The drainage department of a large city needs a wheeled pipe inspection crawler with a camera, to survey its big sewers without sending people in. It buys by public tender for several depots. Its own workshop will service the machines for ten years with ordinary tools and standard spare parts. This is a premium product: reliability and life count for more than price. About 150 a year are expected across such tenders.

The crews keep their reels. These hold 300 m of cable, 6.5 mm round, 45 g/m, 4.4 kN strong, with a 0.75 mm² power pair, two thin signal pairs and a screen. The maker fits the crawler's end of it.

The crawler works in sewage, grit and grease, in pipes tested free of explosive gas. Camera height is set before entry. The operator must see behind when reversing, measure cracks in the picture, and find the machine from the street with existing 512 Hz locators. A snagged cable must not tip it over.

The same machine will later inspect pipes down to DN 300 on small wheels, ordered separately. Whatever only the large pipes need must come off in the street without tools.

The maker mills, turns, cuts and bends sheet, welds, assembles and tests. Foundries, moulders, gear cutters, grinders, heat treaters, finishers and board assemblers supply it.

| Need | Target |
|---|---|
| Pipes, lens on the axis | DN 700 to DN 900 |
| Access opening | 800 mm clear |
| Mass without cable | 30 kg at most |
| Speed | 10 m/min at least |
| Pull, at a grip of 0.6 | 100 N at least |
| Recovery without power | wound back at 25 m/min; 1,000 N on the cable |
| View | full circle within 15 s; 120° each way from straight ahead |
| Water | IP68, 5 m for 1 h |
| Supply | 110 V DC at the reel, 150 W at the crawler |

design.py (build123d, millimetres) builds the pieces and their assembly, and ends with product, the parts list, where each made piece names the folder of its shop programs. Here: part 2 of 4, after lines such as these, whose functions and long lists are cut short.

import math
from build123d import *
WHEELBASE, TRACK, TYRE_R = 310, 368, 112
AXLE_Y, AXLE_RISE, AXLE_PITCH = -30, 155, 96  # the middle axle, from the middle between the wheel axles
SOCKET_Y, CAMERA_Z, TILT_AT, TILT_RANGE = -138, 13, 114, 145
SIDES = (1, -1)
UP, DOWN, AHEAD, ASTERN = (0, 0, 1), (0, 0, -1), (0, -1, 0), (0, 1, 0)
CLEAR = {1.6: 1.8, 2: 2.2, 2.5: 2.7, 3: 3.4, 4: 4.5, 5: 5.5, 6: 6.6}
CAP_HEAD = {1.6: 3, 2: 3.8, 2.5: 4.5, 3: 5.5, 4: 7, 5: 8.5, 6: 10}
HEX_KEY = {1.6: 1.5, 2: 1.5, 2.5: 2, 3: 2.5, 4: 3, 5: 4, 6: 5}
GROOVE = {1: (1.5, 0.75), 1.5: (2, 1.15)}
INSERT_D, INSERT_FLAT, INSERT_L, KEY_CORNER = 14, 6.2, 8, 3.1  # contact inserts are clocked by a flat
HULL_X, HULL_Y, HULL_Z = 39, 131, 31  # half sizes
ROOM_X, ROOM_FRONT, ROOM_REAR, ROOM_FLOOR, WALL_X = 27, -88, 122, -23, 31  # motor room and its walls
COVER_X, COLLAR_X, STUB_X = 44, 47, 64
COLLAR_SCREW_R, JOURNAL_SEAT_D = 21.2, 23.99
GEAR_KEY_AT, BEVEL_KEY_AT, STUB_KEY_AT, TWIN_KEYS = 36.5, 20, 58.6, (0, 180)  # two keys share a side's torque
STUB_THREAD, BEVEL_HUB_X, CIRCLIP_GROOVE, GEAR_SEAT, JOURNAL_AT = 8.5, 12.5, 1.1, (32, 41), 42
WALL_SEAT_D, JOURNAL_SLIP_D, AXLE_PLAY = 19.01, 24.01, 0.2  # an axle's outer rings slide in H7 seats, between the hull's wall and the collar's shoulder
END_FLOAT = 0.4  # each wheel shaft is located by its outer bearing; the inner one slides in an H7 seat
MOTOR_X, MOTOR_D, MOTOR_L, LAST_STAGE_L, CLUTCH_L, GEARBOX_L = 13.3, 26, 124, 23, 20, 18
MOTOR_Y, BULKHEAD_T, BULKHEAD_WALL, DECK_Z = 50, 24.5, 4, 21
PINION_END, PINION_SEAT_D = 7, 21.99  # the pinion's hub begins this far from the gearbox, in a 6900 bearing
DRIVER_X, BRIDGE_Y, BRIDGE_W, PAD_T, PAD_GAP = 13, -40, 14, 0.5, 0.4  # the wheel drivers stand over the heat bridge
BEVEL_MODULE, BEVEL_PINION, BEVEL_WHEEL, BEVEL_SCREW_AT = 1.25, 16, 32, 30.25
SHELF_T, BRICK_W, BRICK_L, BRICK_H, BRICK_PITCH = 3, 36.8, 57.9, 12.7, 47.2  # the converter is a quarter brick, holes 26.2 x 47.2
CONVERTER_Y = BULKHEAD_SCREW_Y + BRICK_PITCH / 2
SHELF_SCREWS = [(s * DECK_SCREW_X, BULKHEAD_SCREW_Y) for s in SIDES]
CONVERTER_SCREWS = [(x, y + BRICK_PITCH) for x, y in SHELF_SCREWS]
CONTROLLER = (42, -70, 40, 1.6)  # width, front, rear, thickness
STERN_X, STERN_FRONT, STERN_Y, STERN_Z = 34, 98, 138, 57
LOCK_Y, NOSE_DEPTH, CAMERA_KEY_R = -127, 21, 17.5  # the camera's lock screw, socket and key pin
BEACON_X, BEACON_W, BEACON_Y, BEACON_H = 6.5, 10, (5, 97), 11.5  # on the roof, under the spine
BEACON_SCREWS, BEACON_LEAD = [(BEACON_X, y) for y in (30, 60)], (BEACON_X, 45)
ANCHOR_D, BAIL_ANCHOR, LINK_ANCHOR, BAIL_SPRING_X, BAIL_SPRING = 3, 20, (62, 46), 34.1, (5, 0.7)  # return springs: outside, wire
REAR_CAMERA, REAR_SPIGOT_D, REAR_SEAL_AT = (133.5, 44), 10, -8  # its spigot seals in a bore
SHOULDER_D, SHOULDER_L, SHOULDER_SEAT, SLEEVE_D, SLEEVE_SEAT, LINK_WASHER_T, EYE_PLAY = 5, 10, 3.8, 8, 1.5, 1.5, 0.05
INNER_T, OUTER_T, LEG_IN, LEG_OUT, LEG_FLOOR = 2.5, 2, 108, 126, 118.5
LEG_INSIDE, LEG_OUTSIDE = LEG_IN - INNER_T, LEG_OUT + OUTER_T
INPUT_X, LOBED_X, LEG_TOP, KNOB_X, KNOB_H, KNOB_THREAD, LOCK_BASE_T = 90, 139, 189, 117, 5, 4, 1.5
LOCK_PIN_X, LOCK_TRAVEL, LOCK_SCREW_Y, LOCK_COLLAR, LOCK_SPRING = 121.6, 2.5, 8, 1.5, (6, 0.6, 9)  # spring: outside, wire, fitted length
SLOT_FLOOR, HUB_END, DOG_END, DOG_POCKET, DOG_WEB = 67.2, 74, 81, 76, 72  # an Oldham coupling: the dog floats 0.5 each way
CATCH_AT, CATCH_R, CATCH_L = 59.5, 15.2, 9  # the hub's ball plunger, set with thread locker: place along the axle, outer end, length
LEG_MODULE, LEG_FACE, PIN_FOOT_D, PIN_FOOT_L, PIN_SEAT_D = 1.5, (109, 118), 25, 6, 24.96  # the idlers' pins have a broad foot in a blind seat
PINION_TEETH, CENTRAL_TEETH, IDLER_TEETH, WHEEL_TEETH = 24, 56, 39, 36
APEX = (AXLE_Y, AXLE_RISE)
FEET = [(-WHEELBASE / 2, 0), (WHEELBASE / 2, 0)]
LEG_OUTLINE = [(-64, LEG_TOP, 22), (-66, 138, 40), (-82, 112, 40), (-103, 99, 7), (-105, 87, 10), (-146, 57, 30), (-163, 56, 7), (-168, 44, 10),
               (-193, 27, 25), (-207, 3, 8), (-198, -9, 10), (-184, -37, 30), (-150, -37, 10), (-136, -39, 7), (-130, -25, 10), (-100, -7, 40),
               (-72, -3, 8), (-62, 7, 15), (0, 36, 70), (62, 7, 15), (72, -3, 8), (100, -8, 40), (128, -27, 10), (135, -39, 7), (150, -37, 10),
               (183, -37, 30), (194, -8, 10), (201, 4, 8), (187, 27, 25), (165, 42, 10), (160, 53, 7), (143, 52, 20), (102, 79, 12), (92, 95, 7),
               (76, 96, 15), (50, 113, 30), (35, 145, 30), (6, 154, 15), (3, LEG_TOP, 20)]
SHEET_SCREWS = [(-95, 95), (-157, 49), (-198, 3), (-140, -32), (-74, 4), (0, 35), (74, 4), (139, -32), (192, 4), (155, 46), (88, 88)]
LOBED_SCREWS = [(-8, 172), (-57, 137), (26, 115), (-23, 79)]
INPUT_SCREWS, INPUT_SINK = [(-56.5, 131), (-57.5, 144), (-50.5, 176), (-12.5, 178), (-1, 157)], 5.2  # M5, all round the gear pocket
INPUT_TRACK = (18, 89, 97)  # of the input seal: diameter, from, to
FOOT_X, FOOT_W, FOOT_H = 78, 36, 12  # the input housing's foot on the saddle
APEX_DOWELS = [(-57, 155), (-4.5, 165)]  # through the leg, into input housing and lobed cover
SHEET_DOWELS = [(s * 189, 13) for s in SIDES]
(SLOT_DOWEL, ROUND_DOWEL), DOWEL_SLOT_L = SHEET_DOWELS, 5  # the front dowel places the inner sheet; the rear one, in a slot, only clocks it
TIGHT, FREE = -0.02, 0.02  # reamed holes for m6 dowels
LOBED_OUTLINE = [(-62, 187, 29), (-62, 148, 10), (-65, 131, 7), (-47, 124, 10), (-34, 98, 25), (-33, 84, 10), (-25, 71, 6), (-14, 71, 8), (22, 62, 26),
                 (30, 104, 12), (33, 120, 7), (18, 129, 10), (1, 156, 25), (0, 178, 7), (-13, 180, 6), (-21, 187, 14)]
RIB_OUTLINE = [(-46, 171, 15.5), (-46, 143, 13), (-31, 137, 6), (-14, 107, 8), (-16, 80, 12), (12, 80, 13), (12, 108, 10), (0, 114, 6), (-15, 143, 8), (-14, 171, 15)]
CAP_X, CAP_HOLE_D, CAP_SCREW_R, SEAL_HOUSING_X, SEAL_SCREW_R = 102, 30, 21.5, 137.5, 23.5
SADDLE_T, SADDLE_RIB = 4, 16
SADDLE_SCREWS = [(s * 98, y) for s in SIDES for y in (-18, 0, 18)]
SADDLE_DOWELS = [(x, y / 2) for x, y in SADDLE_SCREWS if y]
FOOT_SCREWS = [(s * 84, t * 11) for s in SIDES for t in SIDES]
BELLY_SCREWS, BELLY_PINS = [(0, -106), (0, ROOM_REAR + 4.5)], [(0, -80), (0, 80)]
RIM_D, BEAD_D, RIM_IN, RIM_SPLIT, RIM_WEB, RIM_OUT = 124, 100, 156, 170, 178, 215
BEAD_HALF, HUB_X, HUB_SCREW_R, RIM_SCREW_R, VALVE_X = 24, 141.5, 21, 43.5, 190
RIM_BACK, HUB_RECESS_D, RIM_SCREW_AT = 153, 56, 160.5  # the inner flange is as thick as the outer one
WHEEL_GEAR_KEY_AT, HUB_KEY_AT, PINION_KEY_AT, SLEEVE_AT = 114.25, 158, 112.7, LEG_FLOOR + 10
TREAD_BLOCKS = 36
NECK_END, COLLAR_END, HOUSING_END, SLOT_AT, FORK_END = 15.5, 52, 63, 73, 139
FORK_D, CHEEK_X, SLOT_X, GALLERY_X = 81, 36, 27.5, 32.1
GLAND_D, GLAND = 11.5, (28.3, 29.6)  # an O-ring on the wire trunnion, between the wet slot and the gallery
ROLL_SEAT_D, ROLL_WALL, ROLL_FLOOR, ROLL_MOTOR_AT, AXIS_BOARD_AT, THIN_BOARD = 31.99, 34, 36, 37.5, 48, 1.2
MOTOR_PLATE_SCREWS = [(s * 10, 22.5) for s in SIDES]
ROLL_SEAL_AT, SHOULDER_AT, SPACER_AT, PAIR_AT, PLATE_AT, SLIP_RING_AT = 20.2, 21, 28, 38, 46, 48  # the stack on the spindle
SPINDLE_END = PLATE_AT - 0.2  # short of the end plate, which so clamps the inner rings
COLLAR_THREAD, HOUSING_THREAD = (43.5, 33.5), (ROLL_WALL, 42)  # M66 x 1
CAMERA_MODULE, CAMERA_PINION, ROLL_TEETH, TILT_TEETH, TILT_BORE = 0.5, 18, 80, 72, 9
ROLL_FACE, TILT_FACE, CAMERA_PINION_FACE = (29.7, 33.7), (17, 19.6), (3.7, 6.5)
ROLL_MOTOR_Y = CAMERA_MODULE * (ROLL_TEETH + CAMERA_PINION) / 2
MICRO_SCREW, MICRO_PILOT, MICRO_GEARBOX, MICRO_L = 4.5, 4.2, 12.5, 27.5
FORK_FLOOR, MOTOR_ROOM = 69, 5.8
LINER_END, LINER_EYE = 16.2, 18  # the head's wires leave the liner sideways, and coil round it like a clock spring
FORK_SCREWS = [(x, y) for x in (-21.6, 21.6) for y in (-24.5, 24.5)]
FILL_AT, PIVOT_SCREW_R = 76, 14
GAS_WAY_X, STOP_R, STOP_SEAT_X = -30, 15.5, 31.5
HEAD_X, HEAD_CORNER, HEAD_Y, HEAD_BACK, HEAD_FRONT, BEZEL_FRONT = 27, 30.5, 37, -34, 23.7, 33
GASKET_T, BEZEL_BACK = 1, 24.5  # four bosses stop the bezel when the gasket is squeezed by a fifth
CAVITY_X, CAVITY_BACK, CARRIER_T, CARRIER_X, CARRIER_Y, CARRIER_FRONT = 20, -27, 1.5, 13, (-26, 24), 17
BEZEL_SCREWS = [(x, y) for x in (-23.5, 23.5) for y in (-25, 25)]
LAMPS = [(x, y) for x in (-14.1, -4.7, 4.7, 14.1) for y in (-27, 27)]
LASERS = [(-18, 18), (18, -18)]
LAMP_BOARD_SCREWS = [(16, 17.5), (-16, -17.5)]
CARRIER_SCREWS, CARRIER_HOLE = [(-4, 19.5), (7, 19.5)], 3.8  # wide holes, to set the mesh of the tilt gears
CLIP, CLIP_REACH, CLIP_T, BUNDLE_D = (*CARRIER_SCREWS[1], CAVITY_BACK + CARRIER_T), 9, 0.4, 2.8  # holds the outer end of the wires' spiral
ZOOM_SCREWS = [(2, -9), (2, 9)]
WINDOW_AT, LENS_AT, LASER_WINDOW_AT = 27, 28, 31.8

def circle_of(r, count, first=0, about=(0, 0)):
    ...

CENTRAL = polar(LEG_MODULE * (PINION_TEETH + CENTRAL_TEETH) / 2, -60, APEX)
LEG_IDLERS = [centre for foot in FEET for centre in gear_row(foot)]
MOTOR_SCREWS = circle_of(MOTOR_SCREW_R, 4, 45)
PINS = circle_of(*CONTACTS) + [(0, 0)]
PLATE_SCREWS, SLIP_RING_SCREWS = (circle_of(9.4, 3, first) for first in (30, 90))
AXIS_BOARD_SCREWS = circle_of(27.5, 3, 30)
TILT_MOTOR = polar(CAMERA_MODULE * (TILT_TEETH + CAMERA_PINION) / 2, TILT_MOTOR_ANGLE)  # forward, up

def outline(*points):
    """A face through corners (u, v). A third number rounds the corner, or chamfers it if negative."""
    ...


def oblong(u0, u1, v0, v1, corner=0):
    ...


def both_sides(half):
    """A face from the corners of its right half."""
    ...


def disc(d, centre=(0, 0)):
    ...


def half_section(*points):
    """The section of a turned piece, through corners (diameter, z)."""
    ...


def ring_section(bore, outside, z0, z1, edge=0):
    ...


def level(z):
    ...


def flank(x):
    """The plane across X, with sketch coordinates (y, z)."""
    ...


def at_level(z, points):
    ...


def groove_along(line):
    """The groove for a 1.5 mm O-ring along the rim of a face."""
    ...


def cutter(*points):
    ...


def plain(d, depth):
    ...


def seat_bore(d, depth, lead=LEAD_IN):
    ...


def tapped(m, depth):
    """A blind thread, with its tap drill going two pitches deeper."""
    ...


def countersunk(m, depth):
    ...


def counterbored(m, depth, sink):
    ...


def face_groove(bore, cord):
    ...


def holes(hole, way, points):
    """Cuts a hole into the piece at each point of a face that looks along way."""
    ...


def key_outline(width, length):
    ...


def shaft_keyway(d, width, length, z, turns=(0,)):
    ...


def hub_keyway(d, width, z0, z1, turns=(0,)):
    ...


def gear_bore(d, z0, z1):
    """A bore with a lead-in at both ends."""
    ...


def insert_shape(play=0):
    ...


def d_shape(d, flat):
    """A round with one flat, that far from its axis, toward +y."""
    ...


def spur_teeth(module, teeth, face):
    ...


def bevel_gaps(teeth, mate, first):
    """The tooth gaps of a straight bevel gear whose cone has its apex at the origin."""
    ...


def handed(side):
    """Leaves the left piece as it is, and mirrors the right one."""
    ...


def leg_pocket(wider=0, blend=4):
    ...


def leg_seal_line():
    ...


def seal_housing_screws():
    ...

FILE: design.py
def leg_housing(side):
    with BuildPart() as leg:
        thick = LEG_OUT - LEG_IN
        extrude(level(LEG_IN) * outline(*LEG_OUTLINE), thick)
        extrude(level(LEG_IN) * leg_pocket(), LEG_FLOOR - LEG_IN, UP, mode=Mode.SUBTRACT)
        extrude(level(LEG_IN) * groove_along(leg_seal_line()), GROOVE[1.5][1], UP, mode=Mode.SUBTRACT)
        holes(seat_bore(32, LEG_OUT - LEG_FLOOR - 1), UP, at_level(LEG_OUT, FEET))  # 6002 bearings
        holes(plain(28, thick), UP, at_level(LEG_OUT, FEET))
        holes(plain(15, thick), UP, [(*APEX, LEG_OUT)])
        holes(seat_bore(PIN_SEAT_D, PIN_FOOT_L), DOWN, at_level(LEG_FLOOR, [CENTRAL, *LEG_IDLERS]))
        holes(plain(3 + TIGHT, thick), UP, at_level(LEG_OUT, APEX_DOWELS))
        holes(seat_bore(4 + TIGHT, 8.5), DOWN, at_level(LEG_IN, SHEET_DOWELS))
        holes(plain(4, thick), UP, at_level(LEG_OUT, SHEET_SCREWS))
        holes(tapped(5, 13.4), DOWN, at_level(LEG_IN, INPUT_SCREWS))
        holes(tapped(3, 5.3), UP, at_level(LEG_OUT, LOBED_SCREWS + seal_housing_screws()))
        holes(tapped(4, 8), ASTERN, [(AXLE_Y + s * LOCK_SCREW_Y, LEG_TOP, KNOB_X) for s in SIDES])
        for d, depth in ((6.5, LOCK_COLLAR + LOCK_SPRING[2]), (4 + FREE, LEG_TOP - AXLE_RISE)):  # the lock pin and its spring
            holes(plain(d, depth), ASTERN, [(AXLE_Y, LEG_TOP, LOCK_PIN_X)])
        handed(side)
    return leg.part


def make_left_leg_housing():
    return leg_housing(1)


def make_right_leg_housing():
    return leg_housing(-1)


def make_inner_sheet():
    with BuildPart() as sheet:
        extrude(outline(*LEG_OUTLINE), INNER_T)
        holes(plain(CAP_HOLE_D, INNER_T), UP, at_level(INNER_T, FEET))  # bored in one set-up with the dowels' hole and slot: they centre the bearing caps
        holes(plain(4 + FREE, INNER_T), UP, [(*ROUND_DOWEL, INNER_T)])
        with BuildSketch(), Locations(SLOT_DOWEL):
            SlotOverall(DOWEL_SLOT_L, 4 + FREE)
        extrude(amount=INNER_T, mode=Mode.SUBTRACT)
        holes(plain(25, INNER_T), UP, [(*APEX, INNER_T)])
        holes(plain(CLEAR[4], INNER_T), UP, at_level(INNER_T, SHEET_SCREWS))
        holes(plain(CLEAR[5], INNER_T), UP, at_level(INNER_T, INPUT_SCREWS))
        holes(plain(CLEAR[3], INNER_T), UP, at_level(INNER_T, APEX_DOWELS))
        holes(plain(2.5, INNER_T), UP, at_level(INNER_T, [p for foot in FEET for p in circle_of(CAP_SCREW_R, 3, 30, foot)]))
    return sheet.part


def make_outer_sheet():
    with BuildPart() as sheet:
        extrude(outline(*LEG_OUTLINE), OUTER_T)
        holes(plain(38.6, OUTER_T), UP, at_level(OUTER_T, FEET))  # these three holes are the glands of 2.5 mm O-rings
        holes(plain(31, OUTER_T), UP, [(*APEX, OUTER_T)])
        holes(plain(CLEAR[4], OUTER_T), UP, at_level(OUTER_T, SHEET_SCREWS))
        holes(plain(CLEAR[3], OUTER_T), UP, at_level(OUTER_T, LOBED_SCREWS + APEX_DOWELS + seal_housing_screws()))
    return sheet.part


def lobed_cover(side):
    with BuildPart() as cover:
        extrude(level(LEG_OUTSIDE) * outline(*LOBED_OUTLINE), LOBED_X - LEG_OUTSIDE)
        chamfer(cover.edges().group_by(Axis.Z)[-1], 1.2)
        extrude(level(LOBED_X) * outline(*RIB_OUTLINE), 3)
        chamfer(cover.edges().group_by(Axis.Z)[-1], 1.5)
        holes(seat_bore(JOURNAL_SEAT_D, 6), DOWN, [(*APEX, LEG_OUTSIDE)])  # 6901 bearing
        holes(plain(19, 8), DOWN, [(*APEX, LEG_OUTSIDE)])
        holes(seat_bore(3 + FREE, 6, 0.3), DOWN, at_level(LEG_OUTSIDE, APEX_DOWELS))
        holes(counterbored(3, LOBED_X - LEG_OUTSIDE, 3.5), UP, at_level(LOBED_X, LOBED_SCREWS))
        handed(side)
    return cover.part


def make_left_lobed_cover():
    return lobed_cover(1)


def make_right_lobed_cover():
    return lobed_cover(-1)


def input_housing(side):
    with BuildPart() as housing:
        foot, top = AXLE_RISE - HULL_Z, LEG_TOP - 1
        extrude(level(INPUT_X) * outline((AXLE_Y - 34, foot, 8), (AXLE_Y + 39, foot, 8), (AXLE_Y + 33, top, 24), (AXLE_Y - 34, top, 24)), LEG_INSIDE - INPUT_X)
        chamfer(housing.edges().group_by(Axis.Z)[0], 1.2)
        run_out = [AXLE_Y + s * (FOOT_W / 2 + 5.2) for s in SIDES]  # the chamfer ends short of the foot
        extrude(level(INPUT_X) * oblong(*run_out, foot, foot + 2), 2)
        holes(cutter((0, 0), (3.2, 0), (0, -1.6)), DOWN, [(y, foot - 0.4, INPUT_X) for y in run_out])
        extrude(level(FOOT_X) * oblong(AXLE_Y - FOOT_W / 2, AXLE_Y + FOOT_W / 2, foot, foot + FOOT_H), INPUT_X - FOOT_X)
        holes(plain(6, FOOT_H), AHEAD, [(AXLE_Y + y, foot, x) for x, y in FOOT_SCREWS if x > 0])
        holes(seat_bore(28, 7), UP, [(*APEX, LEG_INSIDE)])  # 6902 bearing and seal
        holes(seat_bore(26, 7, 0.3), UP, [(*APEX, LEG_INSIDE - 7)])
        holes(plain(20, 2), DOWN, [(*APEX, INPUT_X)])
        holes(seat_bore(3 + FREE, 6, 0.3), UP, at_level(LEG_INSIDE, APEX_DOWELS))
        holes(face_groove(33, 1.5), UP, [(*APEX, LEG_INSIDE)])
        holes(counterbored(5, LEG_INSIDE - INPUT_X, INPUT_SINK), DOWN, at_level(INPUT_X, INPUT_SCREWS))
        for hole, places in ((tapped(6, 11.5), SADDLE_SCREWS), (seat_bore(4 + FREE, 6), SADDLE_DOWELS)):
            holes(hole, AHEAD, [(AXLE_Y + y, foot, x) for x, y in places if x > 0])
        handed(side)
    return housing.part


def make_left_input_housing():
    return input_housing(1)


def make_right_input_housing():
    return input_housing(-1)


def make_saddle():
    """Ties the legs into one carriage. The crawler is set on its two pins, and held down by two wing screws."""
    end = LEG_INSIDE - 0.3
    with BuildPart() as saddle:
        plate = [(COVER_X, -HULL_Y, 5), (COVER_X, -58, 8.5), (end, -24, 3), (end, 24, 3), (COVER_X, 58, 8.5), (COVER_X, STERN_Y, 5)]
        ribs = [(11, -92, 5), (11, -24, 12), (end, -24, 3), (end, 24, 3), (11, 24, 12), (11, 112, 5)]
        extrude(both_sides(plate), SADDLE_T, DOWN)
        extrude(both_sides(ribs), SADDLE_RIB, DOWN)
        holes(plain(CLEAR[6], SADDLE_RIB), UP, at_level(0, SADDLE_SCREWS + FOOT_SCREWS))
        holes(seat_bore(4 + TIGHT, 6), UP, at_level(0, SADDLE_DOWELS))
        holes(seat_bore(6 + TIGHT, 10.5), UP, at_level(0, BELLY_PINS))
        holes(plain(CLEAR[5], SADDLE_T), UP, at_level(0, BELLY_SCREWS))
        holes(plain(CLEAR[4], SADDLE_T), UP, [(0, LOCK_Y, 0)])
        holes(plain(6, SADDLE_RIB), UP, [(s * 64, t * 10, 0) for s in SIDES for t in SIDES])  # drains
    return saddle.part


def make_coupling_hub():
    with BuildPart() as hub:
        revolve(half_section((12.02, 54, -0.4), (30, 54), (34, 57), (34, 60), (33, 60), (33, 61), (34, 61), (34, HUB_END, -0.5), (13, HUB_END), (13, SLOT_FLOOR),
                             (0, SLOT_FLOOR), (0, STUB_X), (12.02, STUB_X)), Axis.Z)
        extrude(level(SLOT_FLOOR) * oblong(-20, 20, -8, 8), 10, mode=Mode.SUBTRACT)
        holes(plain(4, 14), ASTERN, [(0, 18, CATCH_AT)])  # M4 for the catch, between the keyways
        hub_keyway(12, 4, 54, STUB_X, TWIN_KEYS)
        holes(plain(4.5, SLOT_FLOOR - STUB_X), UP, [(s * 6.6, 0, SLOT_FLOOR) for s in SIDES])  # chip room behind the keyways
    return hub.part


def make_coupling_dog():
    with BuildPart() as dog:
        tip = SLOT_FLOOR + 0.5
        revolve(half_section((13, tip), (34, tip, -0.5), (34, DOG_END, -0.5), (8.2, DOG_END), (8.2, DOG_WEB), (13, DOG_WEB)), Axis.Z)
        for s in SIDES:
            extrude(level(HUB_END + 0.6) * oblong(-20, 20, s * 7.9, s * 20), 10, DOWN, mode=Mode.SUBTRACT)
        extrude(level(DOG_POCKET) * oblong(-6.1, 6.1, -13.5, 13.5, 2.6), 10, UP, mode=Mode.SUBTRACT)  # across the tongue, for the input shaft's flats
    return dog.part


def make_input_shaft():
    with BuildPart() as shaft:
        tip, flats, flange = DOG_WEB - 0.2, DOG_POCKET + 0.3, DOG_END + 0.2
        track, start, end = INPUT_TRACK
        revolve(half_section((0, tip), (7, tip, -0.3), (7, flats), (24, flats, -0.4), (24, flange), (34, flange, -0.5), (34, start, -0.5), (track, start), (track, end), (16.9, 98.5), (15, 98.5),
                             (15, LEG_FLOOR - 0.5), (14.5, LEG_FLOOR), (14.5, LEG_OUTSIDE), (12, LEG_OUTSIDE), (12, 134.5, -0.5), (0, 134.5)), Axis.Z)  # a 20 degree cone leads the seal on
        for s in SIDES:
            extrude(level(flange) * oblong(s * 6, s * 20, -20, 20), 10, DOWN, mode=Mode.SUBTRACT)
        holes(tapped(4, 8), DOWN, [(0, 0, tip)])
        holes(plain(4.2, 16), (1, 0, 0), [(8, 0, LOCK_PIN_X)])  # takes the lock pin when the tongue stands upright
        shaft_keyway(15, 5, 10, PINION_KEY_AT)
    return shaft.part


def make_lock_base():
    with BuildPart() as base:
        extrude(oblong(-10, 10, -17, 17, 4), LOCK_BASE_T)
        holes(plain(CLEAR[4], LOCK_BASE_T), UP, [(0, s * LOCK_SCREW_Y, LOCK_BASE_T) for s in SIDES])
        holes(plain(5.3, LOCK_BASE_T), UP, [(LOCK_PIN_X - KNOB_X, 0, LOCK_BASE_T)])
    return base.part


def make_lock_knob():
    with BuildPart() as knob:
        extrude(oblong(-9, 9, -13, 13, 3), KNOB_H)
        chamfer(knob.edges().group_by(Axis.Z)[-1], 1)
        holes(countersunk(2.5, KNOB_H), UP, [(LOCK_PIN_X - KNOB_X, 0, KNOB_H)])
        holes(plain(CAP_HEAD[4] + 0.4, 4.1), DOWN, [(0, s * LOCK_SCREW_Y, 0) for s in SIDES])  # the base's screw heads keep it from turning
    return knob.part


def make_lock_pin():
    with BuildPart() as pin:
        tip, top = AXLE_RISE + 7.6 - LEG_TOP, LOCK_BASE_T + LOCK_TRAVEL
        revolve(half_section((0, tip), (3.96, tip, -0.4), (3.96, -15.7), (2.5, -15.7), (2.5, -14.3), (3.96, -14.3), (3.96, -7.5), (4.6, -7), (4.6, -LOCK_COLLAR), (6.3, -LOCK_COLLAR), (6.3, 0),
                             (5, 0), (5, top, -0.2), (0, top)), Axis.Z)
        holes(tapped(2.5, KNOB_THREAD), UP, [(0, 0, top)])
    return pin.part


def make_lock_spring():
    outside, wire, fitted = LOCK_SPRING
    return make_ring(outside - 2 * wire, outside, fitted)


def make_input_pinion():
    with BuildPart() as gear:
        spur_teeth(LEG_MODULE, PINION_TEETH, LEG_FACE)
        extrude(level(LEG_INSIDE + 0.3) * disc(24), LEG_FACE[0] - LEG_INSIDE - 0.3)
        gear_bore(14.98, LEG_INSIDE + 0.3, LEG_FACE[1])  # a light press: the key drives it, and bearing and housing shut it in
        hub_keyway(15, 5, LEG_INSIDE, LEG_FACE[1])
    return gear.part


def loose_gear(teeth):
    with BuildPart() as gear:
        spur_teeth(LEG_MODULE, teeth, LEG_FACE)
        extrude(level(LEG_IN + 0.15) * disc(24), LEG_FLOOR - LEG_IN - 0.3)
        gear_bore(15.98, LEG_IN + 0.15, LEG_FLOOR - 0.15)  # HK1210 needle cup
    return gear.part


def make_central_gear():
    return loose_gear(CENTRAL_TEETH)


def make_leg_idler():
    return loose_gear(IDLER_TEETH)


def make_leg_idler_pin():
    with BuildPart() as pin:  # its foot is also the gear's thrust face, and the bore vents the seat
        end = LEG_FLOOR + PIN_FOOT_L
        revolve(half_section((4, LEG_IN + 0.1), (12, LEG_IN + 0.1, -0.3), (12, LEG_FLOOR), (PIN_FOOT_D, LEG_FLOOR, -0.2), (PIN_FOOT_D, end, -0.3), (4, end)), Axis.Z)
    return pin.part


def make_wheel_gear():
    with BuildPart() as gear:
        spur_teeth(LEG_MODULE, WHEEL_TEETH, LEG_FACE)
        extrude(level(LEG_FACE[1]) * disc(24), LEG_FLOOR + 1 - LEG_FACE[1])
        gear_bore(14.98, LEG_FACE[0], LEG_FLOOR + 1)
        hub_keyway(15, 5, LEG_FACE[0], LEG_FLOOR + 1)
    return gear.part


def make_wheel_shaft():
    with BuildPart() as shaft:
        revolve(half_section((0, 100.5), (12, 100.5, -0.5), (12, 106.5), (15.5, 106.5), (15.5, 107.5), (20, 107.5), (20, LEG_FACE[0]), (15, LEG_FACE[0]),
                             (15, SLEEVE_AT), (14.97, SLEEVE_AT + 0.5), (14.97, RIM_WEB - 1, -0.6), (0, RIM_WEB - 1)), Axis.Z)  # play for the hub, and for the bond that seals the sleeve
        shaft_keyway(15, 5, 10, WHEEL_GEAR_KEY_AT)
        shaft_keyway(15, 5, 25, HUB_KEY_AT)
        holes(tapped(6, 15), UP, [(0, 0, RIM_WEB - 1)])
    return shaft.part


def make_seal_sleeve():
    with BuildPart() as sleeve:  # the wheel seal's hard, rustless track
        revolve(ring_section(15, 20, SLEEVE_AT, HUB_X, 0.5), Axis.Z)
    return sleeve.part


def make_bearing_cap():
    with BuildPart() as cap:
        revolve(half_section((0, 98), (31, 98, -1.2), (31, CAP_X), (53, CAP_X, -0.8), (53, LEG_INSIDE), (CAP_HOLE_D - 0.02, LEG_INSIDE), (CAP_HOLE_D - 0.02, 107.2, -0.3), (JOURNAL_SLIP_D, 107.2, -0.3),
                             (JOURNAL_SLIP_D, 100.5 - END_FLOAT), (19, 100.5 - END_FLOAT), (19, 99.5), (0, 99.5)), Axis.Z)  # the 6901 bearing slides in it
        holes(face_groove(48.5, 1), UP, [(0, 0, LEG_INSIDE)])
        holes(countersunk(2.5, LEG_INSIDE - CAP_X), DOWN, at_level(CAP_X, circle_of(CAP_SCREW_R, 3, 30)))
    return cap.part


def make_seal_housing():
    with BuildPart() as housing:
        revolve(half_section((32.1, LEG_OUTSIDE), (58, LEG_OUTSIDE), (58, SEAL_HOUSING_X, -1), (30, SEAL_HOUSING_X, -0.4), (30, 130), (27, 130), (27, 128.5), (32.1, 128.5)), Axis.Z)
        holes(countersunk(3, SEAL_HOUSING_X - LEG_OUTSIDE), UP, at_level(SEAL_HOUSING_X, circle_of(SEAL_SCREW_R, 3, 90)))
    return housing.part


def make_wheel_hub():
    with BuildPart() as hub:
        revolve(half_section((15, HUB_X, -0.4), (30, HUB_X), (54, 148), (54, RIM_IN, -0.4), (28, RIM_IN), (28, RIM_WEB, -0.8), (15, RIM_WEB)), Axis.Z)
        holes(plain(5, RIM_IN - HUB_X), UP, at_level(RIM_IN, circle_of(HUB_SCREW_R, 3, 60)))
        hub_keyway(15, 5, HUB_X, RIM_WEB)
    return hub.part


def make_inner_rim():
    with BuildPart() as rim:
        bead = TRACK / 2 - BEAD_HALF
        revolve(half_section((28.2, RIM_IN, -0.5), (HUB_RECESS_D, RIM_IN), (HUB_RECESS_D, RIM_BACK, -0.5), (RIM_D, RIM_BACK, 1.5), (RIM_D, bead, 1), (BEAD_D, bead),
                             (BEAD_D, RIM_SPLIT, -1), (28.2, RIM_SPLIT)), Axis.Z)
        holes(plain(CLEAR[5], RIM_SPLIT - RIM_IN), DOWN, at_level(RIM_IN, circle_of(HUB_SCREW_R, 3, 60)))
        holes(counterbored(5, RIM_SPLIT - RIM_BACK, RIM_SCREW_AT - RIM_BACK), DOWN, at_level(RIM_BACK, circle_of(RIM_SCREW_R, 4, 45)))
    return rim.part


def make_outer_rim():
    with BuildPart() as rim:
        bead = TRACK / 2 + BEAD_HALF
        revolve(half_section((28.2, RIM_SPLIT, -0.5), (BEAD_D, RIM_SPLIT, -1), (BEAD_D, bead), (RIM_D, bead, 1), (RIM_D, RIM_OUT, 2), (73, RIM_OUT, 6), (73, RIM_WEB, 2), (28.2, RIM_WEB)), Axis.Z)
        holes(plain(CLEAR[5], RIM_WEB - RIM_SPLIT), DOWN, at_level(RIM_SPLIT, circle_of(HUB_SCREW_R, 3, 60)))
        holes(tapped(5, 14), DOWN, at_level(RIM_SPLIT, circle_of(RIM_SCREW_R, 4, 45)))
        holes(plain(9, 16), (1, 0, 0), [(BEAD_D / 2, 0, VALVE_X)])
    return rim.part


def make_tyre():
    def section(side):
        return half_section(*side, *((p[0], -p[1], *p[2:]) for p in side[::-1]))

    d, step = 2 * TYRE_R, 360 / TREAD_BLOCKS
    with BuildPart(mode=Mode.PRIVATE) as knob:
        edge = [(0, 5.5, 8.2), (0, 11, 7.9), (4, 15, 7.4), (1, 20, 6.9), (4, 25, 6.2), (4, 40, 5.6)]  # middle, from the crown, half length
        sipe = [(2.8, 40), (2.8, 25), (5.2, 25), (5.2, 40)]
        extrude(flank(89) * outline(*((u - half, v) for u, v, half in edge), *sipe, *((u + half, v) for u, v, half in edge[::-1])), 25)
        revolve(half_section((170, 0), (d + 1, 0), (217.5, 17, 24), (201, 28, 20), (170, 33)), Axis.Z, mode=Mode.INTERSECT)
    with BuildPart() as tyre:
        revolve(section([(BEAD_D - 2.5, BEAD_HALF), (RIM_D + 1, BEAD_HALF), (RIM_D + 2, 29), (136, 29.5), (138, 31.5), (158, 33.3, 40), (170, 32), (172, 33), (175, 31.5),
                         (207, 21, 24), (d - 7, 3), (d, 2.6)]), Axis.Z)
        add([knob.solid().rotate(Axis.X, flip).rotate(Axis.Z, k * step) for flip in (0, 180) for k in range(TREAD_BLOCKS)], clean=False)
        revolve(section([(BEAD_D + 6, 19, 4), (132, 20, 10), (160, 28, 25), (190, 20, 15), (d - 18, 8, 10)]), Axis.Z, mode=Mode.SUBTRACT, clean=False)  # air
    return tyre.part

# Camera

def make_camera_neck():
    with BuildPart() as neck:
        revolve(half_section((12, -NOSE_DEPTH), (23.96, -NOSE_DEPTH, -0.4), (23.96, -19.7), (21.7, -19.7), (21.7, -17.7), (23.96, -17.7), (23.96, -15), (25.96, -14), (25.96, 0), (45, 0, -0.5),
                             (45, 5), (42, 5), (42, 7), (45, 7), (45, NECK_END, -0.3), (28, NECK_END), (28, SHOULDER_AT, -0.4), (25, SHOULDER_AT), (25, SPINDLE_END, -0.3),
                             (13, SPINDLE_END), (13, -11), (12, -11)), Axis.Z)
        extrude(level(-NOSE_DEPTH) * insert_shape(), INSERT_L, UP, mode=Mode.SUBTRACT)
        holes(tapped(2, 5), UP, at_level(SPINDLE_END, PLATE_SCREWS + SLIP_RING_SCREWS))
        holes(plain(4.2, 3), AHEAD, [(0, -13, SOCKET_Y - LOCK_Y)])  # takes the lock screw
        holes(plain(3 + TIGHT, 6.5), DOWN, [(0, -CAMERA_KEY_R, 0)])  # the key pin enters 4 before the contacts meet
    return neck.part


def make_roll_collar():
    with BuildPart() as collar:
        back, (mouth, end) = NECK_END + 0.5, COLLAR_THREAD
        revolve(half_section((35, back, -0.3), (45, back, -0.3), (45, 24), (56, 24), (74, 31), (74, COLLAR_END, -0.4), (68.04, COLLAR_END, -0.6), (68.04, mouth), (66, mouth), (66, end),
                             (65, end), (65, 32), (61, 32), (61, SPACER_AT), (36.99, SPACER_AT, -0.3), (36.99, SHOULDER_AT), (33, SHOULDER_AT), (33, ROLL_SEAL_AT), (35, ROLL_SEAL_AT)), Axis.Z)  # seats of a 6805 bearing and a 28 x 35 seal
    return collar.part


def make_roll_gear():
    with BuildPart() as gear:
        spur_teeth(CAMERA_MODULE, ROLL_TEETH, ROLL_FACE)
        holes(plain(30, 5), UP, [(0, 0, ROLL_FACE[1])])
    return gear.part


def make_bearing_spacer():
    with BuildPart() as spacer:  # carries the roll gear
        rib = ROLL_FACE[1]
        revolve(half_section((25.04, SPACER_AT), (28, SPACER_AT, -0.2), (28, rib), (31, rib), (31, rib + 1.2), (27.2, rib + 1.2), (27.2, PAIR_AT), (25.04, PAIR_AT)), Axis.Z)
    return spacer.part


def make_end_plate():
    with BuildPart() as plate:
        revolve(ring_section(13, 27.2, PLATE_AT, SLIP_RING_AT), Axis.Z)
        holes(countersunk(2, 2), UP, at_level(SLIP_RING_AT, PLATE_SCREWS))
        holes(plain(CLEAR[2], 2), UP, at_level(SLIP_RING_AT, SLIP_RING_SCREWS))
    return plate.part


def make_roll_housing():
    with BuildPart() as housing:
        seat, end, lip = HOUSING_END - 1, HOUSING_THREAD[1], PLATE_AT + 0.2
        revolve(half_section((ROLL_SEAT_D, ROLL_WALL, -0.3), (66, ROLL_WALL, -0.6), (66, end), (64.6, end), (64.6, end + 2), (68, end + 2), (68, 46), (65.7, 46), (65.7, 48), (68, 48), (68, COLLAR_END),
                             (76.5, COLLAR_END, -0.6), (78, HOUSING_END, -0.3), (74.5, HOUSING_END), (74.5, seat),
                             (61, seat), (61, ROLL_FLOOR), (35.6, ROLL_FLOOR), (35.6, lip + 1), (30, lip + 1), (30, lip), (ROLL_SEAT_D, lip)), Axis.Z)
        boss = outline((31.5, -9), (29.15, -9), (30.35, -3, 3.2), (24.3, -3, 2.1), (24.3, 3, 2.1), (30.35, 3, 3.2), (29.15, 9), (31.5, 9))  # carry the board
        for u, v in AXIS_BOARD_SCREWS:
            extrude(level(ROLL_FLOOR) * Rot(0, 0, math.degrees(math.atan2(v, u))) * boss, AXIS_BOARD_AT - ROLL_FLOOR)
        holes(tapped(2, 5.5), UP, at_level(AXIS_BOARD_AT, AXIS_BOARD_SCREWS))
        extrude(level(seat) * oblong(20, 34.3, -4, 4, 4), -7, mode=Mode.SUBTRACT)  # lets the wires into the fork's gallery
        holes(face_groove(71, 1), UP, [(0, 0, seat)])
        holes(tapped(2.5, 6), UP, at_level(seat, FORK_SCREWS))
        extrude(level(ROLL_WALL) * oblong(-6.5, 6.5, ROLL_MOTOR_Y - 5.4, ROLL_MOTOR_Y + 5.4, 4), ROLL_FLOOR - ROLL_WALL, mode=Mode.SUBTRACT)  # the pinion passes here
        holes(plain(2, ROLL_FLOOR - ROLL_WALL), DOWN, at_level(ROLL_WALL, MOTOR_PLATE_SCREWS))
    return housing.part


def make_motor_plate():
    with BuildPart() as plate:  # the roll motor goes in on it, and into mesh, once the housing is screwed home
        thick = ROLL_MOTOR_AT - ROLL_FLOOR
        extrude(outline((-13, 19, 1), (13, 19, 1), (13, 26.5, 1), (6, 29.5, 2), (-6, 29.5, 2), (-13, 26.5, 1)), thick)
        holes(plain(MICRO_PILOT, thick), UP, [(0, ROLL_MOTOR_Y, thick)])
        holes(plain(CLEAR[1.6], thick), UP, [(s * MICRO_SCREW, ROLL_MOTOR_Y, thick) for s in SIDES])
        holes(plain(CLEAR[2], thick), UP, at_level(thick, MOTOR_PLATE_SCREWS))
    return plate.part


def fork_blank():
    return cutter((0, HOUSING_END - 1), (74.44, HOUSING_END - 1, -0.3), (74.44, HOUSING_END + 0.1), (78, HOUSING_END + 0.1), (FORK_D, SLOT_AT), (FORK_D, FORK_END), (0, FORK_END))


def make_fork():
    with BuildPart() as fork:
        seat = HOUSING_END - 1
        add(fork_blank())
        extrude(flank(-45) * outline((-41, seat), (-38, SLOT_AT), (-33, 100), (-29, FORK_END, 8), (29, FORK_END, 8), (33, 100), (38, SLOT_AT), (41, seat)), 90, mode=Mode.INTERSECT)
        extrude(Plane.XZ * oblong(-SLOT_X, SLOT_X, SLOT_AT, FORK_END + 10, 6.2), 45, both=True, mode=Mode.SUBTRACT)
        for floor, half in ((FORK_FLOOR, 30), (seat + 4, 16)):  # room for the head's corners
            extrude(level(floor) * oblong(-SLOT_X, SLOT_X, -half, half, 8.5), 20, mode=Mode.SUBTRACT)
        for s in SIDES:
            out = (s, 0, 0)
            extrude(flank(s * CHEEK_X) * oblong(-25, 25, HOUSING_END + 1.5, FORK_END + 20, 14), 10, out, mode=Mode.SUBTRACT)
            extrude(Plane.XZ * outline((s * 31, FORK_END), (s * 41, FORK_END), (s * 41, FORK_END - 8)), 45, both=True, mode=Mode.SUBTRACT)
            holes(plain(10, CHEEK_X - SLOT_X), out, [(s * CHEEK_X, 0, TILT_AT)])
            holes(face_groove(20, 1), out, [(s * CHEEK_X, 0, TILT_AT)])
            holes(tapped(2.5, 6), out, [(s * CHEEK_X, 0, TILT_AT + PIVOT_SCREW_R)])
        holes(plain(CLEAR[2.5], FORK_FLOOR - seat), UP, at_level(FORK_FLOOR, FORK_SCREWS))
        holes(plain(4.5, TILT_AT - seat), DOWN, [(GALLERY_X, 0, seat)])  # wire gallery
        holes(seat_bore(GLAND_D, CHEEK_X - GLAND[0]), (1, 0, 0), [(CHEEK_X, 0, TILT_AT)])
        # Under the pivot cap the gallery is open to the side: the wires come out here, are threaded through the trunnion in hand, and go in with it
        extrude(flank(CHEEK_X) * oblong(-2, 2, TILT_AT - 9, TILT_AT, 1.6), CHEEK_X - GALLERY_X, (-1, 0, 0), mode=Mode.SUBTRACT)
        extrude(level(seat) * oblong(-14, 8, 17.5, 31, 3.2), MOTOR_ROOM, mode=Mode.SUBTRACT)  # clears the roll motor and its terminals
        for d, depth in ((CAP_HEAD[3] + 0.5, CHEEK_X - STOP_SEAT_X), (3, CHEEK_X - SLOT_X)):  # the stop pin is a screw
            holes(plain(d, depth), (1, 0, 0), [(CHEEK_X, -STOP_R, TILT_AT)])
        holes(tapped(4, 5.1), (-1, 0, 0), [(-CHEEK_X, 0, FILL_AT)])
        for d, depth in ((2.5 + TIGHT, 6), (1.5, FILL_AT - seat)):  # gas way from the fill plug, with the seat of its check valve
            holes(plain(d, depth), DOWN, [(GAS_WAY_X, 0, seat)])
    return fork.part


def pivot_cap(*spigot):
    crown = FORK_D / 2
    revolve(half_section(*spigot, (38, CHEEK_X), (38, CHEEK_X + 1), (14, crown), (11.2, crown), (5, crown - 3.1), (5, 34.2), (6.05, 34.2)), Axis.Z)  # the short M5 only takes a plug
    holes(counterbored(2.5, crown - CHEEK_X, 3.5), UP, [(PIVOT_SCREW_R, 0, crown)])


def make_wire_trunnion():
    with BuildPart() as cap:
        tip = CAVITY_X + 0.5
        pivot_cap((6.05, tip, -0.3), (9.98, tip, -0.4), (9.98, GLAND[1]), (GLAND_D - 0.02, GLAND[1]), (GLAND_D - 0.02, CHEEK_X))
        holes(plain(4, 6), (-1, 0, 0), [(-6, 0, GALLERY_X)])
    return cap.part


def make_wire_liner():
    with BuildPart() as liner:  # its lip covers the edge of the trunnion's cross hole
        shoulder, lip, floor = CAVITY_X + 0.5, GALLERY_X - 1.5, LINER_EYE + 1.5
        revolve(half_section((7, LINER_END), (9.6, LINER_END, -0.4), (9.6, shoulder), (6, shoulder), (6, lip), (4, lip, -0.5), (4, floor, -0.7), (7, floor)), Axis.Z)
        holes(plain(BUNDLE_D, 5), (-1, 0, 0), [(-5, 0, LINER_EYE)])  # grips the bundle; its wires are laid in one by one, through the slit
        extrude(level(LINER_END) * oblong(-6, 0, -1.1, 1.1), LINER_EYE - LINER_END, mode=Mode.SUBTRACT)
    return liner.part


def make_gear_trunnion():
    with BuildPart() as cap:
        tip, shoulder = TILT_FACE[0], TILT_FACE[0] + 4
        pivot_cap((6.05, tip, -0.2), (8, tip, -0.3), (8, shoulder), (9.98, shoulder, -0.3), (9.98, CHEEK_X))
    return cap.part


def make_tilt_gear():
    with BuildPart() as gear:
        spur_teeth(CAMERA_MODULE, TILT_TEETH, TILT_FACE)
        extrude(level(TILT_FACE[0]) * disc(12.6), 3.9)
        holes(plain(TILT_BORE, 4), DOWN, [(0, 0, TILT_FACE[0])])
    return gear.part


def make_camera_pinion():
    with BuildPart() as gear:
        spur_teeth(CAMERA_MODULE, CAMERA_PINION, CAMERA_PINION_FACE)
        extrude(level(CAMERA_PINION_FACE[0]) * d_shape(3.05, 1.03), 3, UP, mode=Mode.SUBTRACT)
    return gear.part


def head_outline():
    x, y = HEAD_X, HEAD_CORNER
    return Face(Wire([Edge.make_line((x, -y), (x, y)), Edge.make_three_point_arc((x, y), (0, HEAD_Y), (-x, y)),
                      Edge.make_line((-x, y), (-x, -y)), Edge.make_three_point_arc((-x, -y), (0, -HEAD_Y), (x, -y))]))


def head_mouth():
    return oblong(-CAVITY_X, CAVITY_X, -32.5, 32.5, 7)


def make_head_shell():
    with BuildPart() as shell:
        extrude(level(HEAD_BACK) * head_outline(), HEAD_FRONT - HEAD_BACK)
        top = [(31, HEAD_BACK, 9), (HEAD_Y + 0.5, HEAD_FRONT)]
        extrude(flank(-HEAD_X) * outline(*top, *((-p[0], *p[1:]) for p in top[::-1])), 2 * HEAD_X, mode=Mode.INTERSECT)
        extrude(level(CAVITY_BACK) * oblong(-CAVITY_X, CAVITY_X, -28.5, 28.5, 5.2), HEAD_FRONT - CAVITY_BACK, mode=Mode.SUBTRACT)
        extrude(level(HEAD_FRONT) * head_mouth(), -5, mode=Mode.SUBTRACT)
        for screw in BEZEL_SCREWS:
            extrude(level(HEAD_FRONT) * disc(4, screw), BEZEL_BACK - HEAD_FRONT)
        holes(tapped(2.5, 7), UP, at_level(BEZEL_BACK, BEZEL_SCREWS))
        holes(tapped(3, 4.6), UP, at_level(CAVITY_BACK, CARRIER_SCREWS))
        holes(plain(9, 2), UP, [(x + 1.6, y, CAVITY_BACK) for x, y in ZOOM_SCREWS])  # the carrier slides in sideways
        for s in SIDES:
            holes(seat_bore(15, 6, 0.3), (s, 0, 0), [(s * HEAD_X, 0, 0)])  # 6700 bearing and seal
            holes(plain(13, HEAD_X - CAVITY_X), (s, 0, 0), [(s * HEAD_X, 0, 0)])
            extrude(Plane.XZ.offset(-s * 34.5) * oblong(-9, 9, -12, 10, 3.2), 5, (0, s, 0), mode=Mode.SUBTRACT)  # scoop in the crown
        with BuildSketch(flank(HEAD_X)):
            SlotArc(Edge.make_circle(STOP_R, start_angle=179 - TILT_RANGE, end_angle=181 + TILT_RANGE), 3.4)  # for the stop pin
        extrude(amount=-2, mode=Mode.SUBTRACT)
    return shell.part


def make_bezel():
    with BuildPart() as bezel:
        thick = BEZEL_FRONT - BEZEL_BACK
        extrude(level(BEZEL_BACK) * head_outline(), thick)
        for s in SIDES:
            extrude(flank(-HEAD_X) * outline((s * 21, BEZEL_FRONT), (s * HEAD_Y, BEZEL_FRONT), (s * HEAD_Y, BEZEL_FRONT - 4)), 2 * HEAD_X, mode=Mode.SUBTRACT)
            extrude(Plane.XZ * outline((s * (HEAD_X - 2), BEZEL_FRONT), (s * HEAD_X, BEZEL_FRONT), (s * HEAD_X, BEZEL_FRONT - 2)), 40, both=True, mode=Mode.SUBTRACT)
        seat = WINDOW_AT - BEZEL_FRONT
        holes(cutter((0, 0), (36, 0), (36, -4.4), (35, -4.4), (35, seat), (23, seat), (23, -thick), (0, -thick)), UP, [(0, 0, BEZEL_FRONT)])  # M36 x 1 for the ring nut
        holes(face_groove(27, 1.5), UP, [(0, 0, WINDOW_AT)])
        for places, seat_d, clear, shoulder in ((LAMPS, 8.2, 7.2, LENS_AT), (LASERS, 5.1, 3.4, LASER_WINDOW_AT)):  # water presses lenses and windows onto their shoulders
            holes(plain(seat_d, BEZEL_FRONT - shoulder), DOWN, at_level(shoulder, places))
            holes(plain(clear, thick), DOWN, at_level(BEZEL_BACK, places))
        extrude(level(BEZEL_FRONT) * oblong(-13, 19, 19, 22, 1), -0.8, mode=Mode.SUBTRACT)  # ledge under the upper lamps
        holes(counterbored(2.5, thick, 4.5), UP, at_level(BEZEL_FRONT, BEZEL_SCREWS))
        holes(tapped(2, 4.5), DOWN, at_level(BEZEL_BACK, LAMP_BOARD_SCREWS))
    return bezel.part


def make_bezel_gasket():
    with BuildPart() as gasket:
        extrude(head_outline(), GASKET_T)
        extrude(head_mouth(), GASKET_T, mode=Mode.SUBTRACT)
        holes(plain(4.2, GASKET_T), UP, at_level(GASKET_T, BEZEL_SCREWS))
    return gasket.part


def make_window_nut():
    with BuildPart() as nut:
        revolve(half_section((24, 0), (36, 0, -0.4), (36, 4.2, -0.4), (28, 4.2), (24, 1)), Axis.Z)
        holes(plain(1.5, 2), UP, [(s * 15.8, 0, 4.2) for s in SIDES])  # for a pin spanner
    return nut.part


def make_carrier():
    with BuildPart() as carrier:
        inside, outside, floor = -CARRIER_X, -CARRIER_X - CARRIER_T, CAVITY_BACK + CARRIER_T
        angle = outline((CARRIER_X, CAVITY_BACK), (CARRIER_X, floor), (inside, floor, CARRIER_T), (inside, CARRIER_FRONT), (outside, CARRIER_FRONT), (outside, CAVITY_BACK, 2 * CARRIER_T))
        extrude(Plane.XZ.offset(-CARRIER_Y[1]) * angle, CARRIER_Y[1] - CARRIER_Y[0])
        holes(plain(CARRIER_HOLE, CARRIER_T), UP, at_level(floor, CARRIER_SCREWS))
        holes(plain(CLEAR[2.5], CARRIER_T), UP, at_level(floor, ZOOM_SCREWS))
        forward, up = TILT_MOTOR
        holes(plain(MICRO_PILOT, CARRIER_T), (-1, 0, 0), [(outside, up, forward)])
        holes(plain(CLEAR[1.6], CARRIER_T), (-1, 0, 0), [(outside, up, forward + s * MICRO_SCREW) for s in SIDES])
    return carrier.part


def make_axis_board():
    with BuildPart() as board:
        with BuildSketch() as shape:
            Circle(30.2)
            Circle(14.6, mode=Mode.SUBTRACT)
            add(oblong(-6.6, 6.6, ROLL_MOTOR_Y - 5.5, 35, 1), mode=Mode.SUBTRACT)
        extrude(shape.sketch, THIN_BOARD)
        holes(plain(CLEAR[2], THIN_BOARD), UP, at_level(THIN_BOARD, AXIS_BOARD_SCREWS))
    return board.part


def make_lamp_board():
    with BuildPart() as board:
        extrude(oblong(-19.6, 19.6, -32, 32, 6.6), THIN_BOARD)
        holes(plain(23, THIN_BOARD), UP, [(0, 0, THIN_BOARD)])
        holes(plain(CLEAR[2], THIN_BOARD), UP, at_level(THIN_BOARD, LAMP_BOARD_SCREWS))
    return board.part


# Bought parts

def hex_socket(across, top, depth):
    extrude(level(top) * outline(*circle_of(across / math.sqrt(3), 6)), -depth, mode=Mode.SUBTRACT)


def make_screw(name):
    """A socket screw by its standard: cap (ISO4762), button (ISO7380), countersunk (ISO10642) or set screw (ISO4026)."""
    standard, size = name.split()
    m, length = map(float, size[1:].split("x"))
    button = 10.5 if m == 6 else 1.9 * m
    head, top, across = {"ISO4762": ([(m, 0), (CAP_HEAD[m], 0), (CAP_HEAD[m], m, -0.1 * m)], m, HEX_KEY[m]),
                         "ISO7380": ([(m, 0), (button, 0), (button, 0.1 * m), (0.8 * button, 0.33 * m), (0.8 * m, 0.55 * m)], 0.55 * m, 0.6 * m),
                         "ISO10642": ([(m, -0.62 * m), (2.24 * m, 0)], 0, 0.62 * m),
                         "ISO4026": ([(m, 0)], 0, 0.5 * m)}[standard]
    with BuildPart() as screw:
        revolve(half_section((0, -length), (m, -length, -0.12 * m), *head, (0, top)), Axis.Z)
        hex_socket(across, top, 0.45 * m)
    return screw.part


def make_ring(bore, outside, width, edge=0):
    """A washer, spacer, sleeve, pin or bearing ring."""
    with BuildPart() as ring:
        revolve(ring_section(bore, outside, 0, width, edge), Axis.Z)
    return ring.part


def make_inner_ring(bore, outside, width):
    with BuildPart() as ring:
        race = bore + 0.32 * (outside - bore)
        revolve(half_section((bore, 0, -0.2), (race, 0), (race, width), (bore, width, -0.2)), Axis.Z)
    return ring.part


def make_outer_ring(bore, outside, width, flange=0):
    with BuildPart() as ring:
        race, shoulder = bore + 0.32 * (outside - bore) + 0.3, outside - 0.3 * (outside - bore)
        revolve(half_section((race, 0.2), (shoulder, 0.2), (shoulder, 0), (outside, 0, -0.2), (outside, width, -0.2), (shoulder, width), (shoulder, width - 0.2), (race, width - 0.2)), Axis.Z)
        if flange:
            revolve(ring_section(outside - 1, flange, width - 1, width), Axis.Z)
    return ring.part


def make_lip_seal(shaft, outside, width):
    """A double-acting seal: one lip faces the water and one the gas, with grease between them."""
    with BuildPart() as seal:
        wall = (outside - shaft) / 4
        half = [(outside, 0), (outside - wall, 0), (outside - wall, 0.38 * width), (shaft + 1.8 * wall, 0.38 * width), (shaft + wall, 0.05 * width), (shaft, 0.05 * width), (shaft, 0.2 * width)]
        revolve(half_section(*half, (shaft + wall, width / 2), *((d, width - z) for d, z in half[::-1])), Axis.Z)
    return seal.part


def make_wing_screw():
    with BuildPart() as screw:
        revolve(half_section((0, -12), (5, -12, -0.6), (5, 0), (11, 0), (8, 6.5), (0, 6.5)), Axis.Z)
        wing = [(4, 1), (13, 6, 3), (12, 13, 3), (6, 12, 3), (2, 5)]
        extrude(Plane.XZ * outline(*wing, *((-p[0], *p[1:]) for p in wing[::-1])), 1.2, both=True)
    return screw.part


def make_hub_catch():
    with BuildPart() as catch:  # a spring plunger with its ball out
        revolve(half_section((0, -CATCH_L), (4, -CATCH_L), (4, 0, -0.4), (0, 0)), Axis.Z)
        with Locations((0, 0, 0.25 - CATCH_L)):
            Sphere(1.25)
        hex_socket(2, 0, 2)
    return catch.part


def make_shoulder_screw():
    with BuildPart() as screw:
        top = SHOULDER_L + 4
        revolve(half_section((0, -8), (4, -8, -0.4), (4, -2), (3, -2), (3, 0), (SHOULDER_D, 0, -0.15), (SHOULDER_D, SHOULDER_L), (9, SHOULDER_L), (9, top, -0.4), (0, top)), Axis.Z)
        hex_socket(2.5, top, 2)
    return screw.part


def make_thermal_pad():
    with BuildPart() as pad:
        extrude(oblong(-CONTROLLER[0] / 2, CONTROLLER[0] / 2, -BRIDGE_W / 2, BRIDGE_W / 2), PAD_T / 2, both=True)
        holes(plain(4, PAD_T), UP, [(0, 0, PAD_T / 2)])
    return pad.part


def make_spring_anchor():
    with BuildPart() as pin:
        revolve(half_section((0, 0), (ANCHOR_D, 0, -0.3), (ANCHOR_D, 5.6), (2, 5.6), (2, 6.6), (ANCHOR_D, 6.6), (ANCHOR_D, 8, -0.3), (0, 8)), Axis.Z)  # the spring's eye lies in its neck
    return pin.part


def make_o_ring(bore, cord):
    with BuildPart() as ring:
        Torus((bore + cord) / 2, cord / 2)
    return ring.part


def make_laid_o_ring(line):
    """A 1.5 mm O-ring as it lies in a groove along the rim of a face."""
    with BuildPart() as ring:
        path = line.outer_wire()
        sweep(Plane(origin=path @ 0, x_dir=UP, z_dir=path % 0) * disc(1.5), path)
    return ring.part


def make_key(width, length):
    with BuildPart() as key:
        extrude(Plane.YZ * key_outline(width, length), width)
    return key.part


def make_circlip():
    with BuildPart() as ring:
        with BuildSketch():
            with Locations((0, 0.36)):
                Circle(6.24)
            add(oblong(-4.2, 4.2, -9, -2.9))
            Circle(8.1, mode=Mode.INTERSECT)
            Circle(4.8, mode=Mode.SUBTRACT)
            add(oblong(-1.2, 1.2, -9, 0), mode=Mode.SUBTRACT)
            with Locations((-2.7, -6), (2.7, -6)):
                Circle(0.75, mode=Mode.SUBTRACT)
        extrude(amount=1)
    return ring.part


def make_bevel_wheel():
    with BuildPart() as wheel:
        back, hub = ROOM_X - MOTOR_X, BEVEL_HUB_X - MOTOR_X
        revolve(half_section((10.02, hub), (17, hub), (17, 8.1), (26.2, 8.1), (28.2, 6.1), (41.1, 8.9), (37, 13), (15, 13), (15, back), (10.02, back)), Axis.Z)
        add(bevel_gaps(BEVEL_WHEEL, BEVEL_PINION, 0.5), mode=Mode.SUBTRACT)
        hub_keyway(10, 3, hub, back, TWIN_KEYS)
    return wheel.part


def make_bevel_pinion():
    with BuildPart() as pinion:
        shoulder, end = (AXLE_PITCH - MOTOR_Y - y for y in (BULKHEAD_T, PINION_END))
        revolve(half_section((0, 14.3), (11.4, 14.3), (15.3, 13.4), (22.2, 19.4), (15, 21.2), (15, shoulder), (12.01, shoulder), (12.01, end - 6, -0.3), (10.01, end - 6), (10.01, end, -0.3), (0, end)), Axis.Z)  # m5 seats
        extrude(d_shape(6.04, 2.52), end, UP, mode=Mode.SUBTRACT)
        add(bevel_gaps(BEVEL_PINION, BEVEL_WHEEL, 0), mode=Mode.SUBTRACT)
        holes(plain(3, 5), ASTERN, [(0, 6.5, BEVEL_SCREW_AT)])
    return pinion.part


def make_drive_motor():
    with BuildPart() as motor:
        seams = [p for z in (-LAST_STAGE_L - CLUTCH_L - GEARBOX_L, -LAST_STAGE_L - CLUTCH_L, -LAST_STAGE_L) for p in ((MOTOR_D, z - 1), (25, z - 1), (25, z), (MOTOR_D, z))]
        revolve(half_section((0, -MOTOR_L), (24, -MOTOR_L), (24, -MOTOR_L + 9), (MOTOR_D, -MOTOR_L + 9), *seams, (MOTOR_D, 0, -0.4),
                             (9.96, 0), (9.96, 2), (6.1, 2), (6.1, -12), (0, -12)), Axis.Z)  # encoder, motor, gearbox, clutch, last stage and pilot
        holes(plain(2.5, 5), UP, at_level(0, MOTOR_SCREWS))
    return motor.part


def make_drive_motor_shaft():
    with BuildPart() as shaft:
        extrude(level(-11.9) * disc(6), 16)
        extrude(d_shape(6, 2.5), 18, UP)
    return shaft.part


def make_micro_motor():
    with BuildPart() as motor:
        extrude(oblong(-6, 6, -5, 5, 0.5), -MICRO_GEARBOX)
        extrude(level(-MICRO_GEARBOX) * (disc(12) & oblong(-7, 7, -5, 5)).face(), MICRO_L - MICRO_GEARBOX, DOWN)
        extrude(level(-MICRO_L) * disc(5), -1)
        for s in SIDES:
            extrude(level(-MICRO_L) * oblong(4 * s - 0.2, 4 * s + 0.2, -0.9, 0.9), -2)  # terminals
        extrude(disc(4), 0.8)
        holes(plain(3.06, 5), UP, [(0, 0, 0.8)])
        holes(plain(1.6, 2.2), UP, [(s * MICRO_SCREW, 0, 0) for s in SIDES])
    return motor.part


def make_micro_motor_shaft():
    with BuildPart() as shaft:
        extrude(level(-4.1) * disc(3), 4.1 + CAMERA_PINION_FACE[0])
        extrude(d_shape(3, 1), CAMERA_PINION_FACE[1], UP)
    return shaft.part


def make_converter():
    with BuildPart() as converter:
        extrude(oblong(-BRICK_W / 2, BRICK_W / 2, CONVERTER_Y - BRICK_L / 2, CONVERTER_Y + BRICK_L / 2, 2), BRICK_H)
        holes(plain(3.3, BRICK_H), DOWN, at_level(0, SHELF_SCREWS + CONVERTER_SCREWS))
    return converter.part


def make_socket_insert():
    with BuildPart() as insert:
        extrude(insert_shape(0.04), INSERT_L, DOWN)
        holes(plain(1.05, 5), UP, at_level(0, PINS))
    return insert.part


def make_pin_insert():
    with BuildPart() as insert:
        extrude(insert_shape(0.04), INSERT_L, UP)
        for pin in PINS:
            extrude(disc(1, pin), -4)
    return insert.part


def make_beacon():
    with BuildPart() as beacon:
        extrude(oblong(BEACON_X - BEACON_W / 2, BEACON_X + BEACON_W / 2, *BEACON_Y, 4), BEACON_H)
        holes(plain(3, 4), DOWN, at_level(0, BEACON_SCREWS))
    return beacon.part


def make_rear_camera():
    with BuildPart() as camera:
        extrude(level(-4.5) * oblong(-23.9, 23.9, -6.9, 6.9, 3.3), 9)
        spigot, root, half = REAR_SPIGOT_D - 0.04, REAR_SPIGOT_D - 2 * GROOVE[1.5][1], GROOVE[1.5][0] / 2
        revolve(half_section((0, -11), (spigot, -11, -0.4), (spigot, REAR_SEAL_AT - half), (root, REAR_SEAL_AT - half), (root, REAR_SEAL_AT + half), (spigot, REAR_SEAL_AT + half), (spigot, 0), (0, 0)), Axis.Z)
        holes(plain(9, 0.6), UP, [(x, 0, 4.5) for x in (-14, 0, 14)])  # lens between two lamps
        for s in SIDES:
            holes(plain(3, 7), (s, 0, 0), [(s * 24, 0, 0)])
    return camera.part


def make_fill_valve():
    with BuildPart() as valve:
        revolve(half_section((0, -8), (5, -8, -0.5), (5, 0), (10, 0), (10, 7, -0.8), (0, 7)), Axis.Z)  # shut, with its cap on
        hex_socket(4, 7, 3)
    return valve.part


def make_tyre_valve():
    with BuildPart() as valve:
        revolve(half_section((0, 1.5), (9.3, 1.5), (9.3, 15), (7.7, 17), (7.7, 20), (9.5, 20), (9.5, 28, 1.5), (0, 28)), Axis.Z)
    return valve.part


def make_earth_lug():
    with BuildPart() as lug:
        extrude(disc(6.4), 0.8)
        extrude(oblong(-1.8, 1.8, -10, 0), 0.8)
        extrude(oblong(-1.8, 1.8, -10, -5), 3)
        holes(plain(3.2, 0.8), UP, [(0, 0, 0.8)])
    return lug.part


def make_wire_clip():
    with BuildPart() as clip:
        eye = Plane.XZ * Pos(CLIP_REACH, BUNDLE_D / 2 + CLIP_T)
        extrude(oblong(-3, CLIP_REACH, -3, 3), 2 * CLIP_T)
        extrude(eye * disc(BUNDLE_D + 3 * CLIP_T), 3, both=True)
        extrude(eye * disc(BUNDLE_D), 3, both=True, mode=Mode.SUBTRACT)
        holes(plain(3.2, 2 * CLIP_T), DOWN, [(0, 0, 0)])
    return clip.part


def make_slip_ring():
    with BuildPart() as ring:
        revolve(half_section((0, -19), (12.5, -19), (12.5, 0), (28, 0), (28, 2), (5.1, 2), (5.1, -2), (8.1, -2), (8.1, -12), (0, -12)), Axis.Z)
        holes(plain(CLEAR[2], 2), UP, at_level(2, SLIP_RING_SCREWS))
    return ring.part


def make_slip_ring_rotor():
    with BuildPart() as rotor:
        revolve(half_section((0, -11.9), (8, -11.9), (8, -2.1), (5, -2.1), (5, 3), (0, 3)), Axis.Z)
    return rotor.part


def make_zoom_block():
    with BuildPart() as block:
        extrude(Plane.XZ * oblong(-12.7, 12.7, 0, 41, -1.5), 15, both=True)
        extrude(level(41) * disc(22), 10.5)
        holes(plain(17, 1), UP, [(0, 0, 51.5)])
        holes(plain(2.5, 5), DOWN, at_level(0, ZOOM_SCREWS))
    return block.part


def make_tilt_sensor():
    with BuildPart() as sensor:
        extrude(oblong(-5, 5, -5, 9, 1), 0.8)
        extrude(oblong(-2, 2, -2, 2), 1.7)
    return sensor.part


def make_lamp_lens():
    with BuildPart() as lens:
        # The nose reaches down to the LEDs, and stands free in its bore, so that its flank reflects totally
        revolve(half_section((0, -1.9), (6.7, -1.9), (7.1, 0), (8.14, 0), (8.14, 3.6, 1.5), (0, 3.6)), Axis.Z)
    return lens.part


# Where each copy stands, what it is joined to, and at which step it goes in

CARRIAGE = Location((0, 0, TYRE_R))
BODY = CARRIAGE * Pos(0, *APEX)
